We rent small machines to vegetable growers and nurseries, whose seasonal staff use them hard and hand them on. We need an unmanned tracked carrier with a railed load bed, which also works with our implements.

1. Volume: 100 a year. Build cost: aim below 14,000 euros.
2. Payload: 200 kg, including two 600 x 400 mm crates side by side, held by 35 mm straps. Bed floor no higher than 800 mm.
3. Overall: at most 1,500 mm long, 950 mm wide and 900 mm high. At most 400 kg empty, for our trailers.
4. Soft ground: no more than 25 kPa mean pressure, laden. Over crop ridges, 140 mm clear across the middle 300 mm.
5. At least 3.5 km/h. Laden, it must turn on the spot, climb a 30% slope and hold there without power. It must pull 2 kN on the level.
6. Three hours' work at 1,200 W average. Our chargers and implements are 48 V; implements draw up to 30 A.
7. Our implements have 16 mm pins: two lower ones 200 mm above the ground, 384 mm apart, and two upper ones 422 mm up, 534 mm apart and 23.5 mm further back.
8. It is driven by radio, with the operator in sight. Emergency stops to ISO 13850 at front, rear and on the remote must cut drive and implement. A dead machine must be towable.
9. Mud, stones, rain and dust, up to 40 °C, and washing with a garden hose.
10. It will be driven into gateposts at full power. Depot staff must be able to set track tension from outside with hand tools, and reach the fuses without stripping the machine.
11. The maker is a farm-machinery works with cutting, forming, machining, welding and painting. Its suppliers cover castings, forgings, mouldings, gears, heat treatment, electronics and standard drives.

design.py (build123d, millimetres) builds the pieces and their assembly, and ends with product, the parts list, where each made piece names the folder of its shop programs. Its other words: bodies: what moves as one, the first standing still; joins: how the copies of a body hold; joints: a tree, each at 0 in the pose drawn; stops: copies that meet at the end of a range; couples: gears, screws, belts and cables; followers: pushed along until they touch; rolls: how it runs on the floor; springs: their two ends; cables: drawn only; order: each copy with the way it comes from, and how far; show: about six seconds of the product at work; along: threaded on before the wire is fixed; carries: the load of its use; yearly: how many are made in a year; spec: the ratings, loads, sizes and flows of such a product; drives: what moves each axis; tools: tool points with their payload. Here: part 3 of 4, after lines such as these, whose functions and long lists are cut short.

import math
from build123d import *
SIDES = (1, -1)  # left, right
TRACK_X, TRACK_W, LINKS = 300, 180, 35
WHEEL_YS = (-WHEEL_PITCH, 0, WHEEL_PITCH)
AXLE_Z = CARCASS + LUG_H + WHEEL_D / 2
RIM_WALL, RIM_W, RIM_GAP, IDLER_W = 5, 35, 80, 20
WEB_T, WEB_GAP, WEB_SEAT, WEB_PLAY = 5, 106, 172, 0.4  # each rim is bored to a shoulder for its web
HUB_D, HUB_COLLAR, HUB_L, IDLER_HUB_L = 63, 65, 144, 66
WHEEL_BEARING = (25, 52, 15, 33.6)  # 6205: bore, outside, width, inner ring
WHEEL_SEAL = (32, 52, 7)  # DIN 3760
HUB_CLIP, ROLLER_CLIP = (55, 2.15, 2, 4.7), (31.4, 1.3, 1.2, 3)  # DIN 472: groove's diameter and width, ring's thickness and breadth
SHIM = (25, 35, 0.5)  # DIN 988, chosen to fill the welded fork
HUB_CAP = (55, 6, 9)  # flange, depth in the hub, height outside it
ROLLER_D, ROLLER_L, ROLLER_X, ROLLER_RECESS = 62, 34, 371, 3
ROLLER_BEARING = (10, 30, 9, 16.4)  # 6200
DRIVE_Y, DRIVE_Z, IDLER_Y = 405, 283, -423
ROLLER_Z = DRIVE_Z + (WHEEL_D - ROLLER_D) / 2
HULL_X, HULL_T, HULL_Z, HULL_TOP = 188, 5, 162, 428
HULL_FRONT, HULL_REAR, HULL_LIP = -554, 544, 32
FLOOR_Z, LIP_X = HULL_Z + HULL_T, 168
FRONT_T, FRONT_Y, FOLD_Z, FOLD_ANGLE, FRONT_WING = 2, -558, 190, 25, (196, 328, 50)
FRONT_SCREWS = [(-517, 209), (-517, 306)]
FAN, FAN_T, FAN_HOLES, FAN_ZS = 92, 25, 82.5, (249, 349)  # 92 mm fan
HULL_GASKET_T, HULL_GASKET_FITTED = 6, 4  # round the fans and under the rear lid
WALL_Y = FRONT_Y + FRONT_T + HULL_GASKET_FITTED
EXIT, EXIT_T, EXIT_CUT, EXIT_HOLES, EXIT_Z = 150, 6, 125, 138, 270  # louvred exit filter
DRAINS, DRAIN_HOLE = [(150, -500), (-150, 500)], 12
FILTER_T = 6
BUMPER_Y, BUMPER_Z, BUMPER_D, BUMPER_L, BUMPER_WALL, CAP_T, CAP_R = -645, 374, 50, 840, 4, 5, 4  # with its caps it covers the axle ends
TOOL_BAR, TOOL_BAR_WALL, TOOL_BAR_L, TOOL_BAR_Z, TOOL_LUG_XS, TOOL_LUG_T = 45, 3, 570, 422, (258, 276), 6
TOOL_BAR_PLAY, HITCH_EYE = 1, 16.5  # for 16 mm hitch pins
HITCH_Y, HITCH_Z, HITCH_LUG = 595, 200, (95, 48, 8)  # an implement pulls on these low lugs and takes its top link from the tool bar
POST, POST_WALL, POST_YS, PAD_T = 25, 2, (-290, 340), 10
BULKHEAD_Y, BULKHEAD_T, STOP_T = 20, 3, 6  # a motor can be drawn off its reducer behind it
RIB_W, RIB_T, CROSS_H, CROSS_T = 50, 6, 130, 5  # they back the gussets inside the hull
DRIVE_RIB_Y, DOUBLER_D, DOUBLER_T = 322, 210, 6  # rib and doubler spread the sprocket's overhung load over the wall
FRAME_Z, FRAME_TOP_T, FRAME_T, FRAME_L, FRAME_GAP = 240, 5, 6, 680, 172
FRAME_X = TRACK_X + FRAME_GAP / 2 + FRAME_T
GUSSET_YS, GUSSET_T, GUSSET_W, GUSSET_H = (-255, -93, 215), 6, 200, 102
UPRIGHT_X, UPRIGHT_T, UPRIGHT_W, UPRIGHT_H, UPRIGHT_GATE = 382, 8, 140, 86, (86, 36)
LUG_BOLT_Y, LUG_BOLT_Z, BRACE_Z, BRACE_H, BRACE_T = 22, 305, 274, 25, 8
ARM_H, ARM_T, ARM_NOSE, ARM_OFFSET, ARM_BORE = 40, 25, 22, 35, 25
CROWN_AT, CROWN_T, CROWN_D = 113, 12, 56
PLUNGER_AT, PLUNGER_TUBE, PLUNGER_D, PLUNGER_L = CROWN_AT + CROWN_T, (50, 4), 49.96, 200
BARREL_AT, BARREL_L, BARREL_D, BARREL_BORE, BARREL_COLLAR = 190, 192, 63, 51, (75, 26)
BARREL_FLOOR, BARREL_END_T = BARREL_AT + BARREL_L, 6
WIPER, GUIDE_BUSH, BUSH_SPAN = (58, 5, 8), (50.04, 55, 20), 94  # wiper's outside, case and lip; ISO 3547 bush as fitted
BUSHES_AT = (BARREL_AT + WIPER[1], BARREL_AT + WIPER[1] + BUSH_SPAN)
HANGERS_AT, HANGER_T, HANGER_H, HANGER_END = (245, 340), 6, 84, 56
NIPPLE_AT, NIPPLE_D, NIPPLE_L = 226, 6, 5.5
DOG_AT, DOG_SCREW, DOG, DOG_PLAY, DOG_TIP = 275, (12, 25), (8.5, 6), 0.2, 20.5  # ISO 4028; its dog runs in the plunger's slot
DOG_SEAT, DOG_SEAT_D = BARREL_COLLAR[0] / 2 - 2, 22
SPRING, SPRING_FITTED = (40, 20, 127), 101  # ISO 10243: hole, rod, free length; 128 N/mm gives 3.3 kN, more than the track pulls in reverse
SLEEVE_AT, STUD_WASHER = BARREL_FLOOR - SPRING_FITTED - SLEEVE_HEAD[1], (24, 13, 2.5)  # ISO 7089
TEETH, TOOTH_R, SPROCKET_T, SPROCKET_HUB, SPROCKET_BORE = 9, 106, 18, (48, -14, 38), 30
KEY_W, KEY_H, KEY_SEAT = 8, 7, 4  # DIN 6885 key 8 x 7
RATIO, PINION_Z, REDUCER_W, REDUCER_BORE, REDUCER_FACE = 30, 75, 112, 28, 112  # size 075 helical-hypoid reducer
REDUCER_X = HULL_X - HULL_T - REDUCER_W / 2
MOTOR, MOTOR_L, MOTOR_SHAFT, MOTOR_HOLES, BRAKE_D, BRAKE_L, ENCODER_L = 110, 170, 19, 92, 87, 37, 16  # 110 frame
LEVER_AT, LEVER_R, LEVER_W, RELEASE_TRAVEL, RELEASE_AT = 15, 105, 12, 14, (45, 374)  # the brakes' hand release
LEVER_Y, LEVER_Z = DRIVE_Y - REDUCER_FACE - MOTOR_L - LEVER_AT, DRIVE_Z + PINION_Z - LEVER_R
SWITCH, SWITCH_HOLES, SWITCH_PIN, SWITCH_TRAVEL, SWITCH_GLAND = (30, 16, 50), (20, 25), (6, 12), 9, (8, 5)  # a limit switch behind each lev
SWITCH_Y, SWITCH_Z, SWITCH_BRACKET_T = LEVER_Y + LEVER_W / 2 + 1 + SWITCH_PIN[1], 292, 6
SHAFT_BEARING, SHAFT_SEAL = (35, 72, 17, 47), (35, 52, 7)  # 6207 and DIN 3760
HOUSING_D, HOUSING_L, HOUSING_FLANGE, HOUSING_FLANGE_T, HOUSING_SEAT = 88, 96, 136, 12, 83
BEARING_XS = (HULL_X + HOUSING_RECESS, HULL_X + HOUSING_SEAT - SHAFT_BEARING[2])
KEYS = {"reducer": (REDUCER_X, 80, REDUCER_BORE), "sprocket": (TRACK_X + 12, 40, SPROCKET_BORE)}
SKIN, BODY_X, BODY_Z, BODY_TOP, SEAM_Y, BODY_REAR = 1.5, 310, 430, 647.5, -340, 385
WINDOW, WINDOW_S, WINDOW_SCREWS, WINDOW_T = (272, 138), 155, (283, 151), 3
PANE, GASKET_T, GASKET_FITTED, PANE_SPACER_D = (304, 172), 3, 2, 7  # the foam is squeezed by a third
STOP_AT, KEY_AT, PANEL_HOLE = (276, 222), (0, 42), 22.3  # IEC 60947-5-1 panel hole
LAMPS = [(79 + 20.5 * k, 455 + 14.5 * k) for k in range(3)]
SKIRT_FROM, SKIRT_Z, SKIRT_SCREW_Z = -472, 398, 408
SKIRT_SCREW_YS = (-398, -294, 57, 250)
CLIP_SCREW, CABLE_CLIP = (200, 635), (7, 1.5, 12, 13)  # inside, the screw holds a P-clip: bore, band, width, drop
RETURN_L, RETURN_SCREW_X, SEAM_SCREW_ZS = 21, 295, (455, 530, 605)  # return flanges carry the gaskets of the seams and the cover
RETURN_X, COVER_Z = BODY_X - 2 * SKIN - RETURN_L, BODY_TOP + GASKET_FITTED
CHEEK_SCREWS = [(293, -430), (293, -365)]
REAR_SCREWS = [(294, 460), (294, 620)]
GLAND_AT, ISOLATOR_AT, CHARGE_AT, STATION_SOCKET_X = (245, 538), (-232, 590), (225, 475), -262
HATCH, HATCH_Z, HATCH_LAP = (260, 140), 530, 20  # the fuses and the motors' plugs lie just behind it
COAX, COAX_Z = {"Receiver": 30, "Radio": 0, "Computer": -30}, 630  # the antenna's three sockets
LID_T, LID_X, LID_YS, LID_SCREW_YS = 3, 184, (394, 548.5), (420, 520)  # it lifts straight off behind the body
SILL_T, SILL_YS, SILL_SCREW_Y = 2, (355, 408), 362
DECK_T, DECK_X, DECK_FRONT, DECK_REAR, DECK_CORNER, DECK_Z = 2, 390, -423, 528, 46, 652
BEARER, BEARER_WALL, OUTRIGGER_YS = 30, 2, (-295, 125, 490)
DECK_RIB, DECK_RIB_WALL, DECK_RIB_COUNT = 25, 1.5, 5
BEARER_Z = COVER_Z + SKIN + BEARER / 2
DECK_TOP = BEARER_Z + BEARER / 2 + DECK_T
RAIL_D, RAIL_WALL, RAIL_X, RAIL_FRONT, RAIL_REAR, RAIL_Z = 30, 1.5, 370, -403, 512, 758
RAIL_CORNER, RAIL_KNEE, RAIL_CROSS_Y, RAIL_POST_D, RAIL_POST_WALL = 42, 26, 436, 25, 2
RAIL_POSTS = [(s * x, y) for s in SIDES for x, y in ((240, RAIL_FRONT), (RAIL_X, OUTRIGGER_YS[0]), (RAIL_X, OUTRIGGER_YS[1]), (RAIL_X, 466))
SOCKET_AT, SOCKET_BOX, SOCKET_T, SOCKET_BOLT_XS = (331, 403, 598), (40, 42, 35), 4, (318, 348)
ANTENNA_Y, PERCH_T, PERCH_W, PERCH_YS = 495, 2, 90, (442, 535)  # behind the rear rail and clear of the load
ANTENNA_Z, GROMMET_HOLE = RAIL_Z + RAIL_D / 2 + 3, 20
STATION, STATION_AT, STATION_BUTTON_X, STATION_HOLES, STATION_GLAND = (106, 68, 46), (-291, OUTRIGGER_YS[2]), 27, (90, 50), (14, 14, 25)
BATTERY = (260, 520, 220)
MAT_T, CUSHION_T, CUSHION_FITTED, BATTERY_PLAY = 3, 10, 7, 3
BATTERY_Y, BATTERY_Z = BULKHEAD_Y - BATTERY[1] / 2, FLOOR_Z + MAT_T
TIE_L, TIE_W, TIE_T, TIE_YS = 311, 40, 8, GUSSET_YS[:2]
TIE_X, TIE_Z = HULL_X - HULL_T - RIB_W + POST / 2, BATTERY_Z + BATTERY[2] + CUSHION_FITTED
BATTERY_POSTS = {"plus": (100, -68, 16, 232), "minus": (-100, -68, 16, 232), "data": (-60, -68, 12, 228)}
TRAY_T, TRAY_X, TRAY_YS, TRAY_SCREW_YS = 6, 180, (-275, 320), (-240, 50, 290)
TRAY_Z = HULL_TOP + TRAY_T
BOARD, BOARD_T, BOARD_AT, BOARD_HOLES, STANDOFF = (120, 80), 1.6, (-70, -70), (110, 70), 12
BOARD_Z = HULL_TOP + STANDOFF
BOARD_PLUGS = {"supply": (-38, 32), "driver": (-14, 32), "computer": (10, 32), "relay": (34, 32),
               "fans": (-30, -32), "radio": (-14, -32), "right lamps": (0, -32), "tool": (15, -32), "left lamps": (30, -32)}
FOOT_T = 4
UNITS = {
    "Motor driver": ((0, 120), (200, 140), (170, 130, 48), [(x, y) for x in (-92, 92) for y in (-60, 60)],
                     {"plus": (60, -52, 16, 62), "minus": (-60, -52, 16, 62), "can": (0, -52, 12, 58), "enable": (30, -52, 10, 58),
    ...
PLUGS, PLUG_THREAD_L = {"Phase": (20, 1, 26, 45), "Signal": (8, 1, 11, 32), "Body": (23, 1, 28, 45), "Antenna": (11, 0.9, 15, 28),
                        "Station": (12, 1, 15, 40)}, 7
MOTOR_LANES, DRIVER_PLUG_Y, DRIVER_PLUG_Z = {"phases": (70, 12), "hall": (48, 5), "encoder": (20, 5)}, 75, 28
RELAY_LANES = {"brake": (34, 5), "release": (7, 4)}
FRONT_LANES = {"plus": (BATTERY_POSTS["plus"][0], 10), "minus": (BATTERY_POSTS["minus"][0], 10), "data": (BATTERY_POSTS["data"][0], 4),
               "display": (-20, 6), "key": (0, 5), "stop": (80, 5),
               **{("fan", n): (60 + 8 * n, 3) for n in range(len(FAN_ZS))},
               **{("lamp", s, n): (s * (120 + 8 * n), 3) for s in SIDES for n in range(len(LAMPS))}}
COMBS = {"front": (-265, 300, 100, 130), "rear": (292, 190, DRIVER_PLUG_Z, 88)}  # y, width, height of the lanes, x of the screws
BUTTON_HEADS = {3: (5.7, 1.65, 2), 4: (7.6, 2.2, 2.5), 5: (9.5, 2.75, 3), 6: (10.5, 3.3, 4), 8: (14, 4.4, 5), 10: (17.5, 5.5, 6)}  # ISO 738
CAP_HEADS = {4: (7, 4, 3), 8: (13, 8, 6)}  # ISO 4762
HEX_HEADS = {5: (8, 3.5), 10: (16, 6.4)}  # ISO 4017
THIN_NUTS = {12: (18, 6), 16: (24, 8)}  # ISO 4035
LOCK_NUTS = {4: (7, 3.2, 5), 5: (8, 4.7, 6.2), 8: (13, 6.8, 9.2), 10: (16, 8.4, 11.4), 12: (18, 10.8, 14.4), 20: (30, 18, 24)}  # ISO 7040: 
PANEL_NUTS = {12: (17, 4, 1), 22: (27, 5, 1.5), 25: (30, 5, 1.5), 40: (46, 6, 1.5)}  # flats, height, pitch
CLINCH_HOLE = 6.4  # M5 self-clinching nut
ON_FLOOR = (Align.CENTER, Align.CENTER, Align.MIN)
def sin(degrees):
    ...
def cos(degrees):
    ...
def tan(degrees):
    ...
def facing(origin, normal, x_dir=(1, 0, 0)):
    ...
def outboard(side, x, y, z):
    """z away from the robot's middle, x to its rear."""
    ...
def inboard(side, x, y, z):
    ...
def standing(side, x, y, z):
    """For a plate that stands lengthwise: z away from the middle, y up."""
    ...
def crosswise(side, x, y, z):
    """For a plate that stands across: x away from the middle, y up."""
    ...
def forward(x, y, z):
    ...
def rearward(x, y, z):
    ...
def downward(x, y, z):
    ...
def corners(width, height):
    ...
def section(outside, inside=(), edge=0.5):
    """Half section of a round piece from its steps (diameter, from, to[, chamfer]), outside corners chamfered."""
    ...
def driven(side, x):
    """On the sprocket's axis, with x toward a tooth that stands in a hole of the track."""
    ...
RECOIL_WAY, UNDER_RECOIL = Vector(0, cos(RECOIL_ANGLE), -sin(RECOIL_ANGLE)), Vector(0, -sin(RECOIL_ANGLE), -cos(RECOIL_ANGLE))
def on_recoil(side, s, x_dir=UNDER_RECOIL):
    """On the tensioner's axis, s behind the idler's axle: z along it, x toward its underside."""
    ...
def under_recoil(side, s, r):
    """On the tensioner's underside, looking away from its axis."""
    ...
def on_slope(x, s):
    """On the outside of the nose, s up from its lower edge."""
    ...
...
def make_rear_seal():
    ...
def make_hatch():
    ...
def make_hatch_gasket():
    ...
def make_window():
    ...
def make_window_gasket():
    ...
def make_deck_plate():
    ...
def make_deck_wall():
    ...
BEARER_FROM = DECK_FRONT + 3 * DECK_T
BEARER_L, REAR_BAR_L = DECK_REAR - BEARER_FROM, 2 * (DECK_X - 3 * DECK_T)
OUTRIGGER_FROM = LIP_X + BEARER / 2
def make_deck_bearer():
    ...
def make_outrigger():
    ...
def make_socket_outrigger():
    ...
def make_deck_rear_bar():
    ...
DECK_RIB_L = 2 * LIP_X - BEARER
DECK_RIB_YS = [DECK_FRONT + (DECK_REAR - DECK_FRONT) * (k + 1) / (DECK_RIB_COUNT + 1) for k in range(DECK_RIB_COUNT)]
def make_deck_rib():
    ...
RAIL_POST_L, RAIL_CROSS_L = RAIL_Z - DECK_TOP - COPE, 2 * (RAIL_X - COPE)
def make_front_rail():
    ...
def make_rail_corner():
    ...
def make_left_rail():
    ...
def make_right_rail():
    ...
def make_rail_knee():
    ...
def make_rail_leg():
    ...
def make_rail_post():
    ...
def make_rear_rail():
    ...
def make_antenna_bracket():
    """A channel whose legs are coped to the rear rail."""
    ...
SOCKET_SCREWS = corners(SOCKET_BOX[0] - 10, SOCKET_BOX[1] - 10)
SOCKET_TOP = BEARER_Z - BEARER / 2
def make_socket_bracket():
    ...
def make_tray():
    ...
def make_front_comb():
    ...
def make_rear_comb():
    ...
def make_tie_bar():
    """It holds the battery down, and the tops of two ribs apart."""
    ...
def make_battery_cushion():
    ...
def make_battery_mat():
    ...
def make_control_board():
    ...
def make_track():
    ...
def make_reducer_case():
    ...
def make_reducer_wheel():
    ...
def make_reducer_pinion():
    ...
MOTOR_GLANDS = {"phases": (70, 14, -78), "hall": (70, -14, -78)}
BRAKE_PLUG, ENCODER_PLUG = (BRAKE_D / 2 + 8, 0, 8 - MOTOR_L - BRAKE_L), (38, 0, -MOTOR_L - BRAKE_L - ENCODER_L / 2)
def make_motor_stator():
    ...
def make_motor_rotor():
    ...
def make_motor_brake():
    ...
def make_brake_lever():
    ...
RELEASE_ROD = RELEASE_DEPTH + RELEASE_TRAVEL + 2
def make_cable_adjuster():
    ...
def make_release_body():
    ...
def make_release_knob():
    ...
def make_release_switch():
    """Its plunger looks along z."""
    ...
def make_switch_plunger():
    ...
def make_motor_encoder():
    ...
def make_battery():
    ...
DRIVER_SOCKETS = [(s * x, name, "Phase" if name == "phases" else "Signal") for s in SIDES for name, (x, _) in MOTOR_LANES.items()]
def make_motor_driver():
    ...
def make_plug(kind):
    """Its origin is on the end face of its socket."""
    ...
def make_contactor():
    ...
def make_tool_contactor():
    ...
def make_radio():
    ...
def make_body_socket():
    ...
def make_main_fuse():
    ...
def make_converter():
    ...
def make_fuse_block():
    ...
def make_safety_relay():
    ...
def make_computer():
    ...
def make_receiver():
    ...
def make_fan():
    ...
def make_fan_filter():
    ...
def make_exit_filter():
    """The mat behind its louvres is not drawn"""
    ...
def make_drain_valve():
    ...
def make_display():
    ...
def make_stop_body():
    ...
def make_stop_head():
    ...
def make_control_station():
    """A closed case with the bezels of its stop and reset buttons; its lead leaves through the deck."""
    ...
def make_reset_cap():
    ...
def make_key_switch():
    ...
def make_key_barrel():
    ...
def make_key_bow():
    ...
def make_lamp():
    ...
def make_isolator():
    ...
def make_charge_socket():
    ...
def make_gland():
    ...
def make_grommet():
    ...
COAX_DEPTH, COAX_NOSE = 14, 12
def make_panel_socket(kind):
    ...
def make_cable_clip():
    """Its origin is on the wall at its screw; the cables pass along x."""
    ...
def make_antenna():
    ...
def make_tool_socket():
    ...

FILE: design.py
# ============================================================ Standard parts

def make_inner_ring(size):
    bore, _, width, shoulder = size
    with BuildPart() as part:
        revolve(section([(shoulder, 0, width, 0)], [(bore, 0, width)]), Axis.Z)
    return part.part


def make_outer_ring(size):
    bore, outside, width, shoulder = size
    race = outside - (shoulder - bore)
    with BuildPart() as part:
        revolve(section([(outside, 0, width)], [(race, 0, 0.3, 0), (shoulder + 0.1, 0.3, width - 0.3, 0), (race, width - 0.3, width, 0)]), Axis.Z)
    return part.part


def make_seal(size):
    bore, outside, width = size
    with BuildPart() as part:
        revolve(section([(outside, 0, width)], [(outside - 5, 0, 2, 0), (bore, 2, 4, 0), (bore + 2, 4, width - 1, 0), (bore, width - 1, width, 0)]), Axis.Z)
    return part.part


def make_hub_cap():
    flange_d, depth, height = HUB_CAP
    bore = WHEEL_SEAL[1]
    with BuildPart() as part:
        revolve(section([(bore, -depth, 0), (flange_d, 0, 2, 0), (bore, 2, height, 2)]), Axis.Z)
        with Locations(downward(0, 0, -depth)):
            Hole(bore / 2 - 1.5, depth + height - 1.5)
    return part.part

def make_axle_shim():
    bore, outside, t = SHIM
    with BuildPart() as part:
        revolve(section([(outside, 0, t)], [(bore, 0, t)], 0), Axis.Z)
    return part.part


def make_guide_bush():
    return bush(GUIDE_BUSH[1], GUIDE_BUSH[0], GUIDE_BUSH[2], 0.6)


def make_wiper():
    outside, case, lip = WIPER
    with BuildPart() as part:
        revolve(section([(PLUNGER_D + 3, case - lip, 0), (outside, 0, case)], [(PLUNGER_D, case - lip, 0, 0), (PLUNGER_D + 2, 0, case, 0)]), Axis.Z)
    return part.part


def make_dog_screw():
    """Its origin is on the tip of its dog."""
    (d, length), (dog, dog_l) = DOG_SCREW, DOG
    with BuildPart() as part:
        revolve(section([(dog, 0, dog_l), (d, dog_l, length, 1)]), Axis.Z)
        with BuildSketch(Plane.XY.offset(length)):
            RegularPolygon(3, 6, major_radius=False)
        extrude(amount=-8, mode=Mode.SUBTRACT)
    return part.part


def make_grease_nipple():
    with BuildPart() as part:
        add(hexagon(7, 3))
        revolve(section([(NIPPLE_D, -NIPPLE_L, 0), (4.5, 0, 6, 0), (6.5, 6, 10, 1.5)]), Axis.Z)
    return part.part


def make_stud_washer():
    return bush(*STUD_WASHER, 0)


def make_recoil_spring():
    with BuildPart() as part:
        revolve(section([(SPRING[0] - 1, 0, SPRING_FITTED)], [(SPRING[1] + 0.5, 0, SPRING_FITTED)], 0), Axis.Z)
    return part.part


def make_key(name):
    with BuildPart() as part:
        with BuildSketch(Plane((0, 0, 0), (0, 0, 1), (1, 0, 0))):
            SlotOverall(KEYS[name][1], KEY_W)
        extrude(amount=KEY_H)
        chamfer(part.faces().sort_by(Axis.X)[-1].edges(), 0.4)
    return part.part


def socket_screw(d, length, head, dome):
    across, high, key = head
    with BuildPart() as part:
        revolve(section([(d, -length, 0, 0.1 * d), (across, 0, high, 0)]), Axis.Z)
        fillet(part.edges().sort_by(Axis.Z)[-1], dome * high)
        with BuildSketch(Plane.XY.offset(high)):
            RegularPolygon(key / 2, 6, major_radius=False)
        extrude(amount=-0.55 * high, mode=Mode.SUBTRACT)
    return part.part


def make_button_screw(d, length):
    return socket_screw(d, length, BUTTON_HEADS[d], 0.85)


def make_cap_screw(d, length):
    return socket_screw(d, length, CAP_HEADS[d], 0.1)


def hexagon(flats, height, bore=0):
    with BuildPart() as part:
        with BuildSketch():
            RegularPolygon(flats / 2, 6, major_radius=False)
        extrude(amount=height)
        revolve(section([(flats * 1.17, 0, height, min(flats * 0.075, height / 5))]), Axis.Z, mode=Mode.INTERSECT)
        if bore:
            Cylinder(bore / 2, height, align=ON_FLOOR, mode=Mode.SUBTRACT)
    return part.part


def make_hex_bolt(d, length):
    with BuildPart() as part:
        add(hexagon(*HEX_HEADS[d]))
        revolve(section([(d, -length, 1)]), Axis.Z)
    return part.part


def make_lock_nut(d):
    flats, height, overall = LOCK_NUTS[d]
    with BuildPart() as part:
        add(hexagon(flats, height, d))
        revolve(section([(0.94 * flats, height - 1, overall, 0.06 * flats)], [(d, height - 1, overall, 0)]), Axis.Z)
    return part.part


def make_panel_nut(d):
    return hexagon(*PANEL_NUTS[d][:2], d)


AXLE_WASHER_T = 3


def make_axle_washer():
    with BuildPart() as part:
        revolve(section([(37, 0, AXLE_WASHER_T)], [(21, 0, AXLE_WASHER_T)], 0), Axis.Z)
    return part.part


def make_clinch_nut():
    with BuildPart() as part:
        revolve(section([(CLINCH_HOLE, -0.9, 0), (8.7, 0, 2)], [(5, -0.9, 2)], 0), Axis.Z)
    return part.part


def make_standoff():
    with BuildPart() as part:
        revolve(section([(4.2, 0, STANDOFF)], [(3, 0, STANDOFF)], 0), Axis.Z)
    return part.part


def make_pane_spacer():
    length = GASKET_FITTED + WINDOW_T
    with BuildPart() as part:
        revolve(section([(PANE_SPACER_D, 0, length)], [(4.3, 0, length)], 0), Axis.Z)
    return part.part


def make_circlip(size):
    groove, _, t, breadth = size
    with BuildPart() as part:
        with BuildSketch():
            Circle(groove / 2)
            with Locations((0.2 * breadth, 0)):
                Circle(groove / 2 - 0.8 * breadth, mode=Mode.SUBTRACT)
            Rectangle(groove, 0.4 * groove, align=(Align.MIN, Align.CENTER), mode=Mode.SUBTRACT)
            with PolarLocations(groove / 2 - 0.75 * breadth, 2, -28, 112):  # eyes for the pliers
                Circle(0.7 * breadth)
                Circle(0.28 * breadth, mode=Mode.SUBTRACT)
        extrude(amount=t)
    return part.part


# ============================================================ Where the copies stand; left before right, front before rear

WHEELS = [(s, y) for s in SIDES for y in WHEEL_YS]
HUBS = [Location((s * TRACK_X, y, AXLE_Z)) for s, y in WHEELS]
IDLERS = [Location((s * TRACK_X, IDLER_Y, DRIVE_Z)) for s in SIDES]
MOTORS = [facing((s * REDUCER_X, DRIVE_Y - REDUCER_FACE, DRIVE_Z + PINION_Z), (0, 1, 0), (-s, 0, 0)) for s in SIDES]
ARMS = [facing((s * (TRACK_X - ARM_OFFSET - ARM_T), IDLER_Y, DRIVE_Z), (s, 0, 0), RECOIL_WAY) for s in SIDES]
SWITCHES = [forward(s * REDUCER_X, SWITCH_Y, SWITCH_Z) for s in SIDES]
LEVERS = [facing(place.position - (0, MOTOR_L + LEVER_AT, 0), (0, 1, 0), (-1, 0, 0)) for place in MOTORS]
RELEASES = [rearward(s * RELEASE_AT[0], HULL_REAR + HULL_T, RELEASE_AT[1]) for s in SIDES]
EXIT_AT, HATCH_AT = rearward(0, HULL_REAR + HULL_T, EXIT_Z), rearward(0, BODY_REAR + SKIN, HATCH_Z)
WINDOW_AT, STOP, KEY = on_slope(0, WINDOW_S), on_slope(*STOP_AT), on_slope(*KEY_AT)
DISPLAY = WINDOW_AT * Pos(0, 0, -SKIN - GASKET_FITTED - WINDOW_T)
LAMP_PLACES = [on_facet(s, u, z) for s in SIDES for u, z in LAMPS]
GLAND, ISOLATOR, CHARGE, STATION_SOCKET = (rearward(x, BODY_REAR + SKIN, z) for x, z in (GLAND_AT, ISOLATOR_AT, CHARGE_AT, (STATION_SOCKET_X, COAX_Z)))
ON_DECK = Pos(*STATION_AT, DECK_TOP)
REAR_STOP, RESET = (ON_DECK * Pos(-s * STATION_BUTTON_X, 0, STATION[2]) for s in SIDES)
CLIPS = [facing((s * (BODY_X - SKIN), *CLIP_SCREW), (-s, 0, 0), (0, -s, 0)) for s in SIDES]
COAX_SOCKETS = [rearward(x, BODY_REAR + SKIN, COAX_Z) for x in COAX.values()]
ANTENNA, SOCKET = Pos(0, ANTENNA_Y, ANTENNA_Z), forward(*SOCKET_AT)
FANS = [rearward(0, FRONT_Y + FRONT_T + FILTER_T, z) for z in FAN_ZS]
PADS = [(s * TIE_X, y) for s in SIDES for y in TIE_YS]
TOOL_BAR_Y = HULL_REAR + HULL_T + TOOL_BAR / 2
KEY_TURN, COMB_ENTRY = 60, BATTERY_Y + BATTERY_POSTS["plus"][1]


def pairs(centres, x):
    """Two places on each hub's axis, x from its middle, looking out of it."""
    return [centre * outboard(end, x, 0, 0) for centre in centres for end in SIDES]


def behind(place, t=SKIN):
    """The back of the panel that a unit sits in."""
    return place * downward(0, 0, -t)


def on_tray(name):
    return Pos(*UNITS[name][0], TRAY_Z)


WHEEL_RINGS = pairs(HUBS, WHEEL_SPAN / 2) + pairs(IDLERS, IDLER_SPAN / 2)
SEALED_RINGS = pairs(HUBS, WHEEL_SPAN / 2) + [inboard(s, TRACK_X - IDLER_SPAN / 2, IDLER_Y, DRIVE_Z) for s in SIDES]
MOTOR_PLUGS = [(on_tray("Motor driver") * rearward(x, DRIVER_PLUG_Y, DRIVER_PLUG_Z), kind) for x, _, kind in DRIVER_SOCKETS]
RELAY_SOCKETS = {(name, s): Pos(x, y, height) for s in SIDES for name in RELAY_LANES for x, y, _, height in [UNITS["Safety relay"][4][name, s]]}
MOTOR_PLUGS += [(on_tray("Safety relay") * place, "Signal") for place in RELAY_SOCKETS.values()]
BODY_PLUG = on_tray("Body socket") * Pos(*UNITS["Body socket"][4]["plug"][:2], UNITS["Body socket"][4]["plug"][3])
SHAFT_RINGS = [outboard(s, x, DRIVE_Y, DRIVE_Z) for s in SIDES for x in BEARING_XS]
ROLLER_RINGS = [outboard(s, ROLLER_X - ROLLER_RECESS - k * ROLLER_BEARING[2], 0, ROLLER_Z) for s in SIDES for k in (2, 1)]
CHEEK_PLACES = [downward(s * x, y, BODY_Z - SKIN) for s in SIDES for x, y in CHEEK_SCREWS]
PANEL_PLACES = {s: [rearward(s * x, BODY_REAR + SKIN, z) for x, z in REAR_SCREWS] for s in SIDES}
SKIN_SCREWS = [*CHEEK_PLACES, *PANEL_PLACES[1], *PANEL_PLACES[-1]]
SEAM_SCREWS = [rearward(s * RETURN_SCREW_X, SEAM_Y + GASKET_FITTED / 2 + SKIN, z) for s in SIDES for z in SEAM_SCREW_ZS]
HULL_SCREWS = [
    *(outboard(s, HULL_X + SKIN, y, SKIRT_SCREW_Z) for s in SIDES for y in SKIRT_SCREW_YS),
    *(Pos(s * LIP_X, SILL_SCREW_Y, HULL_TOP + SILL_T) for s in SIDES)]
LID_Z = HULL_TOP + HULL_GASKET_FITTED
UNDER_RIM = {edge: [downward(x, y, BODY_TOP - SKIN) for x, y in holes] for edge, holes in COVER_HOLES.items()}
CLINCHED = {
    "Nose-1": [*(behind(place, 2 * SKIN) for place in CHEEK_PLACES), *(behind(place, 2 * SKIN + GASKET_FITTED) for place in SEAM_SCREWS), *UNDER_RIM["front"]],
    **{side: [*(behind(place, 2 * SKIN) for place in PANEL_PLACES[s]), *UNDER_RIM[s]] for s, side in zip(SIDES, ("Left side-1", "Right side-1"))},
    "Rear panel-1": [*(behind(HATCH_AT * Pos(x, y)) for x, y in HATCH_SCREWS), *UNDER_RIM["rear"]]}
CLINCH_NUTS = [place for places in CLINCHED.values() for place in places]

if __name__ == "__main__":
    pad, post, bracket, cap, tool_lug = make_tapped_pad(), make_deck_post(), make_bumper_bracket(), make_bumper_cap(), make_tool_lug()
    frame_top, frame_side, inner_side, gusset, doubler = make_frame_top(), make_frame_side(), make_inner_frame_side(), make_gusset(), make_drive_doubler()
    upright, brace, drive_rib, hitch_lug = make_upright(), make_brace(), make_drive_rib(), make_hitch_lug()
    barrel_tube, barrel_end, hanger, guide_bush, wiper = make_barrel(), make_barrel_end(), make_barrel_hanger(), make_guide_bush(), make_wiper()
    arm, crown, plunger, jack, dog_screw = make_idler_arm(), make_idler_crown(), make_plunger(), make_tension_screw(), make_dog_screw()
    spring_sleeve, spring, stud_washer, nipple = make_spring_sleeve(), make_recoil_spring(), make_stud_washer(), make_grease_nipple()
    switch_bracket, switch, switch_plunger = make_switch_bracket(), make_release_switch(), make_switch_plunger()
    seam_gasket, cable_clip = make_seam_gasket(), make_cable_clip()
    rim, web, hub, spacer, sleeve, axle = make_wheel_rim(), make_wheel_web(), make_wheel_hub(), make_wheel_spacer(), make_axle_sleeve(), make_wheel_axle()
    idler_rim, idler_hub, idler_spacer, idler_axle, idler_washer = make_idler_rim(), make_idler_hub(), make_idler_spacer(), make_idler_axle(), make_idler_washer()
    roller, roller_lug, roller_spacer, track = make_roller(), make_roller_lug(), make_roller_spacer(), make_track()
    sprocket, shaft, housing, end_washer = make_sprocket(), make_drive_shaft(), make_bearing_housing(), make_end_washer()
    race_spacer, fan_filter, rib, deck_rib, drain_valve = make_race_spacer(), make_fan_filter(), make_hull_rib(), make_deck_rib(), make_drain_valve()
    hub_clip, roller_clip, hub_cap, shim = make_circlip(HUB_CLIP), make_circlip(ROLLER_CLIP), make_hub_cap(), make_axle_shim()
    thin_nut = {d: hexagon(*size, d) for d, size in THIN_NUTS.items()}
    case, wheel, pinion = make_reducer_case(), make_reducer_wheel(), make_reducer_pinion()
    stator, rotor, brake, encoder = make_motor_stator(), make_motor_rotor(), make_motor_brake(), make_motor_encoder()
    lever, adjuster, release_body, release_knob = make_brake_lever(), make_cable_adjuster(), make_release_body(), make_release_knob()
    plug, antenna_socket = {kind: make_plug(kind) for kind in PLUGS}, make_panel_socket("Antenna")
    deck_bearer, outrigger, corner, knee, leg, rail_post = make_deck_bearer(), make_outrigger(), make_rail_corner(), make_rail_knee(), make_rail_leg(), make_rail_post()
    tie_bar, cushion, fan, lamp, pane_spacer = make_tie_bar(), make_battery_cushion(), make_fan(), make_lamp(), make_pane_spacer()
    inner = {size: make_inner_ring(size) for size in (WHEEL_BEARING, SHAFT_BEARING, ROLLER_BEARING)}
    outer = {size: make_outer_ring(size) for size in inner}
    wheel_seal, shaft_seal, keys = make_seal(WHEEL_SEAL), make_seal(SHAFT_SEAL), {name: make_key(name) for name in KEYS}
    button = {size: make_button_screw(*size) for size in ((3, 6), (4, 8), (4, 12), (4, 16), (4, 20), (4, 40), (5, 6), (5, 8), (5, 12), (8, 20), (10, 20), (10, 30), (10, 45))}
    socket = {size: make_cap_screw(*size) for size in ((4, 10), (8, 16), (8, 25), (8, 35))}
    bolt = {size: make_hex_bolt(*size) for size in ((5, 8), (10, 20))}
    lock_nut, panel_nut = {d: make_lock_nut(d) for d in LOCK_NUTS}, {d: make_panel_nut(d) for d in PANEL_NUTS}
    axle_washer, clinch_nut, standoff = make_axle_washer(), make_clinch_nut(), make_standoff()
    assembly = Compound(children=[
        Pos(0, 0, HULL_Z) * make_hull_tub(),  # Hull tub-1
        Pos(0, WALL_Y, 0) * make_front_wall(),  # Front wall-1
        forward(0, HULL_REAR + HULL_T, REAR_WALL_Z) * make_rear_wall(),  # Rear wall-1
        forward(0, BULKHEAD_Y + BULKHEAD_T, (HULL_Z + HULL_TOP) / 2) * make_bulkhead(),  # Bulkhead-1
        *[crosswise(s, HULL_X - HULL_T, y, FLOOR_Z) * rib for s in SIDES for y in TIE_YS],  # Hull rib
        *[crosswise(s, HULL_X - HULL_T, DRIVE_RIB_Y, FLOOR_Z) * drive_rib for s in SIDES],  # Drive rib
        *[outboard(s, HULL_X, DRIVE_Y, DRIVE_Z) * doubler for s in SIDES],  # Drive doubler
        forward(0, GUSSET_YS[2], FLOOR_Z) * make_cross_plate(),  # Cross plate-1
        *[Pos(s * REDUCER_X, SWITCH_Y, SWITCH_Z - SWITCH[1] / 2) * switch_bracket for s in SIDES],  # Switch bracket
        forward(0, BULKHEAD_Y - BATTERY[1] - BATTERY_PLAY, FLOOR_Z) * make_battery_stop(),  # Battery stop-1
        *[Pos(x, y, z) * pad for spots, z in ((PADS, TIE_Z - PAD_T), (POSTS, COVER_Z - PAD_T)) for x, y in spots],  # Tapped pad
        *[Pos(x, y, HULL_TOP) * post for x, y in POSTS],  # Deck post
        *[outboard(s, HULL_X, BUMPER_Y, BUMPER_Z) * bracket for s in SIDES],  # Bumper bracket
        inboard(1, BUMPER_L / 2, BUMPER_Y, BUMPER_Z) * make_bumper_tube(),  # Bumper tube-1
        *[outboard(s, BUMPER_L / 2, BUMPER_Y, BUMPER_Z) * cap for s in SIDES],  # Bumper cap
        inboard(1, TOOL_BAR_L / 2, TOOL_BAR_Y, TOOL_BAR_Z) * make_tool_bar(),  # Tool bar-1
        *[outboard(s, x - TOOL_LUG_T / 2, TOOL_BAR_Y + TOOL_BAR_PLAY / 2, TOOL_BAR_Z) * tool_lug for s in SIDES for x in TOOL_LUG_XS],  # Tool lug
        *[outboard(s, HULL_X, HITCH_Y, HITCH_Z) * hitch_lug for s in SIDES],  # Hitch lug
        *[facing((s * HULL_X, 0, FRAME_Z - FRAME_TOP_T / 2), (0, 0, s), (s, 0, 0)) * frame_top for s in SIDES],  # Frame top
        *[standing(s, FRAME_X - FRAME_T, 0, AXLE_Z) * frame_side for s in SIDES],  # Frame side
        *[standing(1, s * (TRACK_X - (FRAME_GAP + FRAME_T) / 2), 0, AXLE_Z) * inner_side for s in SIDES],  # Inner frame side
        *[crosswise(s, HULL_X, y, FRAME_Z) * gusset for s in SIDES for y in GUSSET_YS],  # Gusset
        *[standing(s, UPRIGHT_X, 0, FRAME_Z) * upright for s in SIDES],  # Upright
        *[crosswise(s, HULL_X, end * (UPRIGHT_W - BRACE_T) / 2, BRACE_Z) * brace for s in SIDES for end in SIDES],  # Brace
        *[on_recoil(s, BARREL_AT) * barrel_tube for s in SIDES],  # Barrel
        *[on_recoil(s, BARREL_FLOOR) * barrel_end for s in SIDES],  # Barrel end
        *[on_recoil(s, at, (1, 0, 0)) * hanger for s in SIDES for at in HANGERS_AT],  # Barrel hanger
        *[on_recoil(s, at) * guide_bush for s in SIDES for at in BUSHES_AT],  # Guide bush
        *[on_recoil(s, BARREL_AT) * wiper for s in SIDES],  # Wiper
        *[under_recoil(s, NIPPLE_AT, BARREL_D / 2) * nipple for s in SIDES],  # Grease nipple
        *[under_recoil(s, DOG_AT, DOG_TIP) * dog_screw for s in SIDES],  # Dog screw
        *[under_recoil(s, DOG_AT, DOG_SEAT) * thin_nut[12] for s in SIDES],  # Dog nut
        *[place * arm for place in ARMS],  # Idler arm
        *[place * idler_axle for place in ARMS],  # Idler axle
        *[on_recoil(s, CROWN_AT, (-s, 0, 0)) * crown for s in SIDES],  # Idler crown
        *[on_recoil(s, PLUNGER_AT) * plunger for s in SIDES],  # Plunger
        *[on_recoil(s, PLUNGER_AT) * jack for s in SIDES],  # Tension screw
        *[behind(on_recoil(s, CROWN_AT), 0) * thin_nut[16] for s in SIDES],  # Jam nut
        *[on_recoil(s, SLEEVE_AT) * spring_sleeve for s in SIDES],  # Spring sleeve
        *[on_recoil(s, BARREL_FLOOR - SPRING_FITTED) * spring for s in SIDES],  # Recoil spring
        *[on_recoil(s, BARREL_FLOOR + BARREL_END_T) * stud_washer for s in SIDES],  # Sleeve washer
        *[on_recoil(s, BARREL_FLOOR + BARREL_END_T + STUD_WASHER[2]) * lock_nut[12] for s in SIDES],  # Sleeve nut
        *[centre * outboard(1, 0, 0, 0) * hub for centre in HUBS],  # Wheel hub
        *[place * web for place in pairs(HUBS, WEB_GAP / 2) + [outboard(s, TRACK_X - WEB_T / 2, IDLER_Y, DRIVE_Z) for s in SIDES]],  # Wheel web
        *[place * rim for place in pairs(HUBS, RIM_GAP / 2)],  # Wheel rim
        *[centre * outboard(1, -WHEEL_SPAN / 2, 0, 0) * spacer for centre in HUBS],  # Wheel spacer
        *[place * Pos(0, 0, -HUB_CLIP[2]) * hub_clip for place in WHEEL_RINGS],  # Hub circlip
        *[place * inner[WHEEL_BEARING] for place in WHEEL_RINGS],  # Wheel bearing inner
        *[place * outer[WHEEL_BEARING] for place in WHEEL_RINGS],  # Wheel bearing outer
        *[place * Pos(0, 0, WHEEL_BEARING[2]) * wheel_seal for place in SEALED_RINGS],  # Wheel seal
        *[place * sleeve for place in pairs(HUBS, WHEEL_SPAN / 2 + WHEEL_BEARING[2])],  # Axle sleeve
        *[place * shim for place in pairs(HUBS, FRAME_GAP / 2 - SHIM[2])],  # Axle shim
        *[centre * outboard(1, 0, 0, 0) * axle for centre in HUBS],  # Wheel axle
        *[place * axle_washer for place in pairs(HUBS, FRAME_GAP / 2 + FRAME_T)],  # Axle washer
        *[place * lock_nut[20] for place in pairs(HUBS, FRAME_GAP / 2 + FRAME_T + AXLE_WASHER_T)],  # Axle nut
        *[outboard(s, TRACK_X, IDLER_Y, DRIVE_Z) * idler_hub for s in SIDES],  # Idler hub
        *[outboard(s, TRACK_X - IDLER_W / 2, IDLER_Y, DRIVE_Z) * idler_rim for s in SIDES],  # Idler rim
        *[outboard(s, TRACK_X - IDLER_SPAN / 2, IDLER_Y, DRIVE_Z) * idler_spacer for s in SIDES],  # Idler spacer
        *[outboard(s, TRACK_X + IDLER_SEAT, IDLER_Y, DRIVE_Z) * idler_washer for s in SIDES],  # Idler washer
        *[outboard(s, TRACK_X + IDLER_SEAT + IDLER_WASHER_T, IDLER_Y, DRIVE_Z) * bolt[10, 20] for s in SIDES],  # Idler bolt
        *[outboard(s, TRACK_X + IDLER_HUB_L / 2, IDLER_Y, DRIVE_Z) * hub_cap for s in SIDES],  # Hub cap
        *[standing(s, UPRIGHT_X - UPRIGHT_T, 0, ROLLER_Z) * roller_lug for s in SIDES],  # Roller lug
        *[outboard(s, UPRIGHT_X + UPRIGHT_T, end * LUG_BOLT_Y, LUG_BOLT_Z) * button[10, 30] for s in SIDES for end in SIDES],  # Lug screw
        *[inboard(s, UPRIGHT_X - UPRIGHT_T, end * LUG_BOLT_Y, LUG_BOLT_Z) * lock_nut[10] for s in SIDES for end in SIDES],  # Lug nut
        *[outboard(s, ROLLER_X - ROLLER_L, 0, ROLLER_Z) * roller for s in SIDES],  # Roller
        *[place * inner[ROLLER_BEARING] for place in ROLLER_RINGS],  # Roller bearing inner
        *[place * outer[ROLLER_BEARING] for place in ROLLER_RINGS],  # Roller bearing outer
        *[outboard(s, ROLLER_X - ROLLER_RECESS, 0, ROLLER_Z) * roller_clip for s in SIDES],  # Roller circlip
        *[outboard(s, ROLLER_X - ROLLER_RECESS, 0, ROLLER_Z) * roller_spacer for s in SIDES],  # Roller spacer
        *[outboard(s, UPRIGHT_X, 0, ROLLER_Z) * button[10, 45] for s in SIDES],  # Roller screw
        *[inboard(s, ROLLER_X - ROLLER_RECESS - 2 * ROLLER_BEARING[2], 0, ROLLER_Z) * lock_nut[10] for s in SIDES],  # Roller nut
        *[Pos(s * REDUCER_X, DRIVE_Y, DRIVE_Z) * case for s in SIDES],  # Reducer case
        *[driven(s, REDUCER_X) * wheel for s in SIDES],  # Reducer wheel
        *[place * pinion for place in MOTORS],  # Reducer pinion
        *[place * stator for place in MOTORS],  # Motor stator
        *[place * rotor for place in MOTORS],  # Motor rotor
        *[place * brake for place in MOTORS],  # Motor brake
        *[place * encoder for place in MOTORS],  # Motor encoder
        *[place * downward(x, y, -12) * socket[8, 25] for place in MOTORS for x, y in corners(MOTOR_HOLES, MOTOR_HOLES)],  # Motor screw
        *[place * lever for place in LEVERS],  # Brake lever
        *[place * switch for place in SWITCHES],  # Release switch
        *[place * switch_plunger for place in SWITCHES],  # Switch plunger
        *[Pos(s * REDUCER_X + end * SWITCH_HOLES[0] / 2, SWITCH_Y + SWITCH_HOLES[1], SWITCH_Z + SWITCH[1] / 2) * button[4, 20] for s in SIDES for end in SIDES],  # Switch screw
        *[rearward(s * REDUCER_X, GUSSET_YS[2] + CROSS_T / 2, LEVER_Z) * adjuster for s in SIDES],  # Cable adjuster
        *[place * release_body for place in RELEASES],  # Release body
        *[place * release_knob for place in RELEASES],  # Release knob

        *[behind(place, HULL_T) * panel_nut[12] for place in RELEASES],  # Release nut
        *[driven(s, 0) * shaft for s in SIDES],  # Drive shaft
        *[place * inner[SHAFT_BEARING] for place in SHAFT_RINGS],  # Shaft bearing inner
        *[place * outer[SHAFT_BEARING] for place in SHAFT_RINGS],  # Shaft bearing outer
        *[outboard(s, BEARING_XS[0] + SHAFT_BEARING[2], DRIVE_Y, DRIVE_Z) * race_spacer for s in SIDES],  # Race spacer
        *[outboard(s, HULL_X, DRIVE_Y, DRIVE_Z) * housing for s in SIDES],  # Bearing housing
        *[outboard(s, HULL_X + HOUSING_L - SHAFT_SEAL[2], DRIVE_Y, DRIVE_Z) * shaft_seal for s in SIDES],  # Shaft seal
        *[outboard(s, HULL_X + FLANGE_TOP, DRIVE_Y + y, DRIVE_Z + z) * socket[8, 35] for s in SIDES for y, z in DRIVE_BOLTS],  # Housing screw
        *[driven(s, KEYS["reducer"][0]) * Pos(REDUCER_BORE / 2 - KEY_SEAT, 0, 0) * keys["reducer"] for s in SIDES],  # Reducer key
        *[driven(s, KEYS["sprocket"][0]) * Pos(SPROCKET_BORE / 2 - KEY_SEAT, 0, 0) * keys["sprocket"] for s in SIDES],  # Sprocket key
        *[driven(s, TRACK_X) * sprocket for s in SIDES],  # Sprocket
        *[driven(s, TRACK_X + SPROCKET_HUB[2]) * end_washer for s in SIDES],  # End washer
        *[driven(s, TRACK_X + SPROCKET_HUB[2] + END_WASHER_T) * button[10, 20] for s in SIDES],  # Sprocket screw
        *[Pos(s * TRACK_X, 0, 0) * track for s in SIDES],  # Track
        Pos(0, BATTERY_Y, FLOOR_Z) * make_battery_mat(),  # Battery mat-1
        Pos(0, BATTERY_Y, BATTERY_Z) * make_battery(),  # Battery-1
        *[Pos(0, y, TIE_Z - CUSHION_T) * cushion for y in TIE_YS],  # Battery cushion
        *[Pos(0, y, TIE_Z) * tie_bar for y in TIE_YS],  # Tie bar
        *[Pos(x, y, TIE_Z + TIE_T) * button[8, 20] for x, y in PADS],  # Tie screw
        Pos(0, 0, HULL_TOP) * make_tray(),  # Tray-1
        *[Pos(s * LIP_X, y, TRAY_Z) * button[5, 12] for s in SIDES for y in TRAY_SCREW_YS],  # Tray screw
        forward(0, COMBS["front"][0], TRAY_Z) * make_front_comb(),  # Front comb-1
        forward(0, COMBS["rear"][0], TRAY_Z) * make_rear_comb(),  # Rear comb-1
        *[downward(x, y, HULL_TOP) * button[4, 16] for x, y in COMB_SCREWS],  # Comb screw
        on_tray("Motor driver") * make_motor_driver(),  # Motor driver-1
        on_tray("Contactor") * make_contactor(),  # Contactor-1
        on_tray("Tool contactor") * make_tool_contactor(),  # Tool contactor-1
        on_tray("Main fuse") * make_main_fuse(),  # Main fuse-1
        on_tray("Converter") * make_converter(),  # Converter-1
        on_tray("Fuse block") * make_fuse_block(),  # Fuse block-1
        on_tray("Safety relay") * make_safety_relay(),  # Safety relay-1
        on_tray("Radio") * make_radio(),  # Radio-1
        on_tray("Body socket") * make_body_socket(),  # Body socket-1
        on_tray("Computer") * make_computer(),  # Computer-1
        on_tray("Receiver") * make_receiver(),  # Receiver-1
        *[Pos(x, y, TRAY_Z + FOOT_T) * socket[4, 10] for x, y in UNIT_SCREWS],  # Unit screw
        *[place * plug[kind] for place, kind in MOTOR_PLUGS if kind == "Phase"],  # Phase plug
        *[place * plug[kind] for place, kind in MOTOR_PLUGS if kind == "Signal"],  # Signal plug
        BODY_PLUG * plug["Body"],  # Body plug-1
        *[Pos(x, y, HULL_TOP) * standoff for x, y in BOARD_SCREWS],  # Standoff
        Pos(*BOARD_AT, BOARD_Z) * make_control_board(),  # Control board-1
        *[Pos(x, y, BOARD_Z + BOARD_T) * button[3, 6] for x, y in BOARD_SCREWS],  # Board screw
        Pos(0, FRONT_Y, 0) * make_front_plate(),  # Front plate-1
        rearward(0, FRONT_Y + FRONT_T, sum(FAN_ZS) / 2) * make_fan_gasket(),  # Fan gasket-1
        *[place * Pos(0, 0, -FILTER_T) * fan_filter for place in FANS],  # Fan filter
        *[place * fan for place in FANS],  # Fan
        *[forward(x, FRONT_Y, z) * button[4, 40] for x, z in FAN_SCREWS],  # Fan screw
        *[rearward(x, FRONT_Y + FRONT_T + FILTER_T + FAN_T, z) * lock_nut[4] for x, z in FAN_SCREWS],  # Fan nut
        *[outboard(s, HULL_X + FRONT_T, y, z) * bolt[5, 8] for s in SIDES for y, z in FRONT_SCREWS],  # Front bolt
        EXIT_AT * make_exit_filter(),  # Exit filter-1
        *[EXIT_AT * Pos(x, y, EXIT_T) * button[4, 12] for x, y in corners(EXIT_HOLES, EXIT_HOLES)],  # Filter screw
        *[Pos(x, y, HULL_Z) * drain_valve for x, y in DRAINS],  # Drain valve
        Pos(0, 0, HULL_TOP) * make_sill(),  # Sill-1
        Pos(0, 0, LID_Z) * make_rear_lid(),  # Rear lid-1
        Pos(0, 0, LID_Z - HULL_GASKET_T) * make_lid_gasket(),  # Lid gasket-1
        *[Pos(x, y, LID_Z + LID_T) * button[5, 12] for x, y in LID_SCREWS],  # Lid screw
        make_nose(),  # Nose-1
        Pos(0, 0, BODY_Z) * make_nose_floor(),  # Nose floor-1
        Pos(0, 0, BODY_Z - GASKET_T) * make_nose_seal(),  # Nose seal-1
        make_left_side(),  # Left side-1
        make_right_side(),  # Right side-1
        *[crosswise(s, 0, SEAM_Y - (GASKET_T - GASKET_FITTED) / 2, 0) * seam_gasket for s in SIDES],  # Seam gasket
        *[place * button[5, 8] for place in SEAM_SCREWS],  # Seam screw
        *[place * cable_clip for place in CLIPS],  # Cable clip
        *[behind(place) * button[5, 12] for place in CLIPS],  # Clip screw
        *[place * Pos(0, 0, CABLE_CLIP[1]) * lock_nut[5] for place in CLIPS],  # Clip nut
        Pos(0, 0, COVER_Z) * make_top_cover(),  # Top cover-1
        Pos(0, 0, COVER_Z - GASKET_T) * make_cover_gasket(),  # Cover gasket-1
        *[Pos(x, y, COVER_Z + SKIN) * button[5, 8] for x, y in COVER_SCREWS],  # Cover screw
        forward(0, BODY_REAR + SKIN, 0) * make_rear_panel(),  # Rear panel-1
        Pos(0, 0, PANEL_Z - GASKET_T) * make_rear_seal(),  # Rear seal-1
        HATCH_AT * Pos(0, 0, GASKET_FITTED) * make_hatch(),  # Hatch-1
        HATCH_AT * Pos(0, 0, GASKET_FITTED - GASKET_T) * make_hatch_gasket(),  # Hatch gasket-1
        *[HATCH_AT * Pos(x, y, GASKET_FITTED + SKIN) * button[5, 8] for x, y in HATCH_SCREWS],  # Hatch screw
        *[place * button[5, 6] for place in SKIN_SCREWS],  # Skin screw
        *[place * clinch_nut for place in CLINCH_NUTS],  # Clinch nut
        *[place * button[5, 8] for place in HULL_SCREWS],  # Hull screw
        behind(WINDOW_AT) * make_window_gasket(),  # Window gasket-1
        DISPLAY * make_window(),  # Window-1
        *[DISPLAY * Pos(x, y) * pane_spacer for x, y in corners(*WINDOW_SCREWS)],  # Pane spacer
        DISPLAY * make_display(),  # Display-1
        *[WINDOW_AT * Pos(x, y) * button[4, 12] for x, y in corners(*WINDOW_SCREWS)],  # Window screw
        STOP * make_stop_body(),  # Stop button body-1
        STOP * make_stop_head(),  # Stop button head-1
        KEY * make_key_switch(),  # Key switch-1
        KEY * Rot(0, 0, KEY_TURN) * make_key_barrel(),  # Key barrel-1
        KEY * Rot(0, 0, KEY_TURN) * make_key_bow(),  # Key bow-1
        *[behind(place) * panel_nut[22] for place in (STOP, KEY)],  # Switch nut
        *[place * lamp for place in LAMP_PLACES],  # Lamp
        *[behind(place) * panel_nut[12] for place in LAMP_PLACES],  # Lamp nut
        ISOLATOR * make_isolator(),  # Isolator-1
        CHARGE * make_charge_socket(),  # Charge socket-1
        *[behind(place) * panel_nut[40] for place in (ISOLATOR, CHARGE)],  # Socket nut
        GLAND * make_gland(),  # Gland-1
        behind(GLAND) * panel_nut[25],  # Gland nut-1
        Pos(0, 0, DECK_TOP) * make_deck_plate(),  # Deck plate-1
        Pos(0, DECK_FRONT, DECK_Z) * make_deck_wall(),  # Deck wall-1
        *[facing((s * LIP_X, BEARER_FROM, BEARER_Z), (0, 1, 0), (0, 0, 1)) * deck_bearer for s in SIDES],  # Deck bearer
        *[facing((s * OUTRIGGER_FROM, y, BEARER_Z), (s, 0, 0), (0, 0, 1)) * outrigger for s in SIDES for y in OUTRIGGER_YS if (s, y) != (1, OUTRIGGER_YS[2])],  # Outrigger
        facing((OUTRIGGER_FROM, OUTRIGGER_YS[2], BEARER_Z), (1, 0, 0), (0, 0, 1)) * make_socket_outrigger(),  # Socket outrigger-1
        inboard(1, REAR_BAR_L / 2, DECK_REAR + BEARER / 2, BEARER_Z) * make_deck_rear_bar(),  # Deck rear bar-1
        *[inboard(1, DECK_RIB_L / 2, y, DECK_TOP - DECK_T - DECK_RIB / 2) * deck_rib for y in DECK_RIB_YS],  # Deck rib
        *[facing((x, y, DECK_TOP), (0, 0, 1), (1, 0, 0) if y == RAIL_FRONT else (0, 1, 0)) * rail_post for x, y in RAIL_POSTS],  # Rail post
        inboard(1, RAIL_X - RAIL_CORNER, RAIL_FRONT, RAIL_Z) * make_front_rail(),  # Front rail-1
        *[facing((s * (RAIL_X - RAIL_CORNER), RAIL_FRONT, RAIL_Z), (s, 1, 0), (-s, 1, 0)) * corner for s in SIDES],  # Rail corner
        facing((RAIL_X, RAIL_FRONT + RAIL_CORNER, RAIL_Z), (0, 1, 0), (-1, 0, 0)) * make_left_rail(),  # Left rail-1
        facing((-RAIL_X, RAIL_FRONT + RAIL_CORNER, RAIL_Z), (0, 1, 0), (1, 0, 0)) * make_right_rail(),  # Right rail-1
        *[facing((s * RAIL_X, RAIL_REAR - RAIL_KNEE, RAIL_Z), (0, 1, -1), (0, -1, -1)) * knee for s in SIDES],  # Rail knee
        *[facing((s * RAIL_X, RAIL_REAR, DECK_TOP), (0, 0, 1), (0, -1, 0)) * leg for s in SIDES],  # Rail leg
        inboard(1, RAIL_CROSS_L / 2, RAIL_CROSS_Y, RAIL_Z) * make_rear_rail(),  # Rear rail-1
        Pos(0, 0, ANTENNA_Z) * make_antenna_bracket(),  # Antenna bracket-1
        *[Pos(x, y, SOCKET_TOP + BEARER_WALL) * socket[8, 16] for x, y in POSTS],  # Deck screw
        Pos(*SOCKET_AT[:2], SOCKET_TOP) * make_socket_bracket(),  # Socket bracket-1
        *[Pos(x, OUTRIGGER_YS[2], SOCKET_TOP + BEARER_WALL) * button[8, 20] for x in SOCKET_BOLT_XS],  # Bracket screw
        *[downward(x, OUTRIGGER_YS[2], SOCKET_TOP - SOCKET_T) * lock_nut[8] for x in SOCKET_BOLT_XS],  # Bracket nut
        SOCKET * make_tool_socket(),  # Tool socket-1
        *[SOCKET * Pos(x, y, SOCKET_BOX[2]) * button[4, 40] for x, y in SOCKET_SCREWS],  # Socket screw
        ANTENNA * make_antenna(),  # Antenna-1
        *[place * antenna_socket for place in COAX_SOCKETS],  # Antenna socket
        *[place * panel_nut[12] for place in (behind(ANTENNA, PERCH_T), *map(behind, COAX_SOCKETS))],  # Antenna nut
        *[place * Pos(0, 0, COAX_NOSE) * plug["Antenna"] for place in COAX_SOCKETS],  # Antenna plug
        Pos(0, ANTENNA_Y, DECK_TOP) * make_grommet(),  # Grommet-1
        ON_DECK * make_control_station(),  # Control station-1
        REAR_STOP * make_stop_head(),  # Rear stop head-1
        RESET * make_reset_cap(),  # Reset button cap-1
        *[downward(x, y, DECK_TOP - DECK_T) * button[4, 8] for x, y in STATION_SCREWS],  # Station screw
        STATION_SOCKET * make_panel_socket("Station"),  # Station socket-1
        behind(STATION_SOCKET) * panel_nut[12],  # Station nut-1
        STATION_SOCKET * Pos(0, 0, COAX_NOSE) * plug["Station"],  # Station plug-1
    ])


# ============================================================ The product

def made(name, material, finish):
    return name, {"folder": name.lower().replace(" ", "_"), "material": material, "finish": finish}


def bought(name, sold_as, finish=None, grams=None, **more):
    return name, {"bought": sold_as, **({"finish": finish} if finish else {}), **({"grams": grams} if grams else {}), **more}


def thread(d, pitch, start, end, male=False):
    return {"male": male, "d": d, "pitch": pitch, "from": tuple(start), "to": tuple(end)}


def barrel(d, length):
    """The threaded neck of a unit that sits in a panel."""
    return [thread(d, PANEL_NUTS[d][2], (0, 0, 0), (0, 0, -length), male=True)]


def nut(name, d):
    return bought(name, f"panel nut M{d}x{PANEL_NUTS[d][2]}", "nickel", material="brass", threads=[thread(d, PANEL_NUTS[d][2], (0, 0, 0), (0, 0, PANEL_NUTS[d][1]))])


def plug_thread(kind, place, male=False):
    """The thread between a plug and its socket, whose end face is at place."""
    return thread(*PLUGS[kind][:2], place.position, spot(place, 0, 0, -PLUG_THREAD_L - male), male)


def some(name, *numbers):
    return [f"{name}-{n}" for n in numbers]


def first(name, count, start=1):
    return some(name, *range(start, start + count))


def share(name, index, each=1):
    """The copies that belong to one side, wheel or place, counted from 0."""
    return first(name, each, index * each + 1)


def put(copies, way=None, travel=40, **more):
    return {"put": [copies] if isinstance(copies, str) else copies, **({"from": tuple(way), "travel": travel} if way else {}), **more}


def group(name, *steps):
    return {"group": name, "steps": list(steps)}


def out_of(place):
    return tuple(Plane(place).z_dir)


def screws(name, places, travel, start=1):
    """One step for each direction from which these copies go in."""
    ways = {}
    for n, place in enumerate(places, start):
        ways.setdefault(tuple(round(v, 6) + 0 for v in out_of(place)), []).append(f"{name}-{n}")
    return [put(copies, way, travel) for way, copies in ways.items()]


def spot(place, *local):
    return (place * Pos(*local)).position


def cable(d, colour, *points, radius=0, ends=("hull", "hull")):
    """A cable on the hull, straight from point to point and bent round each at three diameters or more."""
    points = [Vector(p) for p in points]
    ways = [(b - a).normalized() for a, b in zip(points, points[1:])]
    through = [(points[0], ways[0])]
    for p, before, after in zip(points[1:], ways, ways[1:]):
        lead = max(3.2 * d, radius) * tan(before.get_angle(after) / 2)
        through += [(p - before * lead, before), (p + after * lead, after)]
    through.append((points[-1], ways[-1]))
    on = [ends[0], *["hull"] * (len(through) - 2), ends[1]]
    return {"d": d, "finish": f"{colour} rubber", "through": [[body, tuple(p), tuple(way)] for body, (p, way) in zip(on, through)]}


def terminal(unit, name):
    if name in RELAY_SOCKETS:
        return spot(on_tray(unit) * RELAY_SOCKETS[name], 0, 0, PLUGS["Signal"][3] - PLUG_THREAD_L)
    if (unit, name) == ("Body socket", "plug"):
        return spot(BODY_PLUG, 0, 0, PLUGS["Body"][3] - PLUG_THREAD_L)
    if unit == "Control board":
        return Vector(BOARD_AT) + Vector(*BOARD_PLUGS[name], BOARD_Z + BOARD_T + 0.5)
    x, y, _, height = BATTERY_POSTS[name] if unit == "Battery" else UNITS[unit][4][name]
    return spot(Pos(0, BATTERY_Y, BATTERY_Z) if unit == "Battery" else on_tray(unit), x, y, height)


def down_to(unit, name, height):
    end = terminal(unit, name)
    return (end.X, end.Y, height), end


def arch(d, colour, start, end, height):
    return cable(d, colour, *down_to(*start, height)[::-1], *down_to(*end, height))


def tail(place, depth, more, x=0):
    """Where a lead leaves the back of a unit in a panel, and its first corner."""
    return spot(place, x, 0, -depth), spot(place, x, 0, -depth - more)


def combed(lane, colour, way_in, end, height, *via):
    """From the nose or the battery through its lane of the front comb, on along it as far as via, and down onto a terminal."""
    (x, d), (y, _, level, _) = FRONT_LANES[lane], COMBS["front"]
    return cable(d, colour, *way_in, (x, COMB_ENTRY, TRAY_Z + level), (x, 2 * y - COMB_ENTRY, TRAY_Z + level), *((x, to, height) for to in via), *down_to(*end, height))


def motor_cables(s, place, switch):
    """Phases, Hall sensors and encoder from the driver; brake and release switch from the safety relay, over the driver."""
    x0, y0 = UNITS["Motor driver"][0]
    level, drop, axis, over, behind_plugs = TRAY_Z + DRIVER_PLUG_Z, TRAY_YS[1] + 17, DRIVE_Z + PINION_Z, 606, 250
    for name, colour in (("phases", "orange"), ("hall", "grey"), ("brake", "black"), ("encoder", "green"), ("release", "yellow")):
        x, d = (MOTOR_LANES | RELAY_LANES)[name]
        lane = x0 + s * x
        if name in RELAY_LANES:
            start = [*down_to("Safety relay", (name, s), over)[::-1], (lane, behind_plugs, over), (lane, behind_plugs, level), (lane, drop, level)]
        else:
            start = [(lane, y0 + DRIVER_PLUG_Y + PLUGS["Phase" if name == "phases" else "Signal"][3] - PLUG_THREAD_L, level), (lane, drop, level)]
        if name in MOTOR_GLANDS:
            end = spot(place, *MOTOR_GLANDS[name])
            yield cable(d, colour, *start, (end.X, drop, end.Z), end)
        elif name == "release":
            end, corner = tail(switch, SWITCH[2] + SWITCH_GLAND[1], 15)
            yield cable(d, colour, *start, (lane, drop, corner.Z + 30), (lane, corner.Y, corner.Z + 30), (lane, corner.Y, corner.Z), corner, end)
        else:
            end = spot(place, *(BRAKE_PLUG if name == "brake" else ENCODER_PLUG))
            yield cable(d, colour, *start, (lane, drop, axis), (lane, end.Y, axis), end)


def clipped(d, colour, socket, clip, end, shift=(0, 0)):
    """From a socket in the rear panel along a side of the body, through its clip, and down onto a terminal."""
    bore, t, _, drop = CABLE_CLIP
    middle = spot(clip, 0, shift[0] - drop, shift[1] + bore / 2 + t)
    return cable(d, colour, *tail(socket, COAX_DEPTH, 65), middle + (0, 45, 0), middle - (0, 45, 0), *down_to(*end, middle.Z), radius=20)


def release_cable(side, lever, knob):
    """A Bowden cable: its sheath runs from the adjuster in the cross plate to the knob's body."""
    start, end = spot(lever, 0, -LEVER_R, LEVER_W / 2), spot(knob, 0, 0, -RELEASE_ROD)
    return cable(5, "black", start, (start.X, 255, start.Z), (end.X, 300, start.Z), (end.X, 380, start.Z), (end.X, 440, end.Z), end,
                 radius=40, ends=(f"{side} brake lever", f"{side} release"))


def antenna_leads(unit, socket):
    """From the antenna down through the deck to its plug, and on from the socket to the unit."""
    x, plug_end = socket.position.X, spot(socket, 0, 0, COAX_NOSE + PLUGS["Antenna"][3] - PLUG_THREAD_L)
    start = spot(ANTENNA, x / 8, 0, -14)
    yield cable(3, "black", start, (start.X, start.Y, COAX_Z), (x, plug_end.Y + 30, COAX_Z), plug_end, radius=20)
    turn = 120 * list(COAX).index(unit)
    yield clipped(3, "grey", socket, CLIPS[0], (unit, "antenna"), (1.8 * cos(turn), 1.8 * sin(turn)))
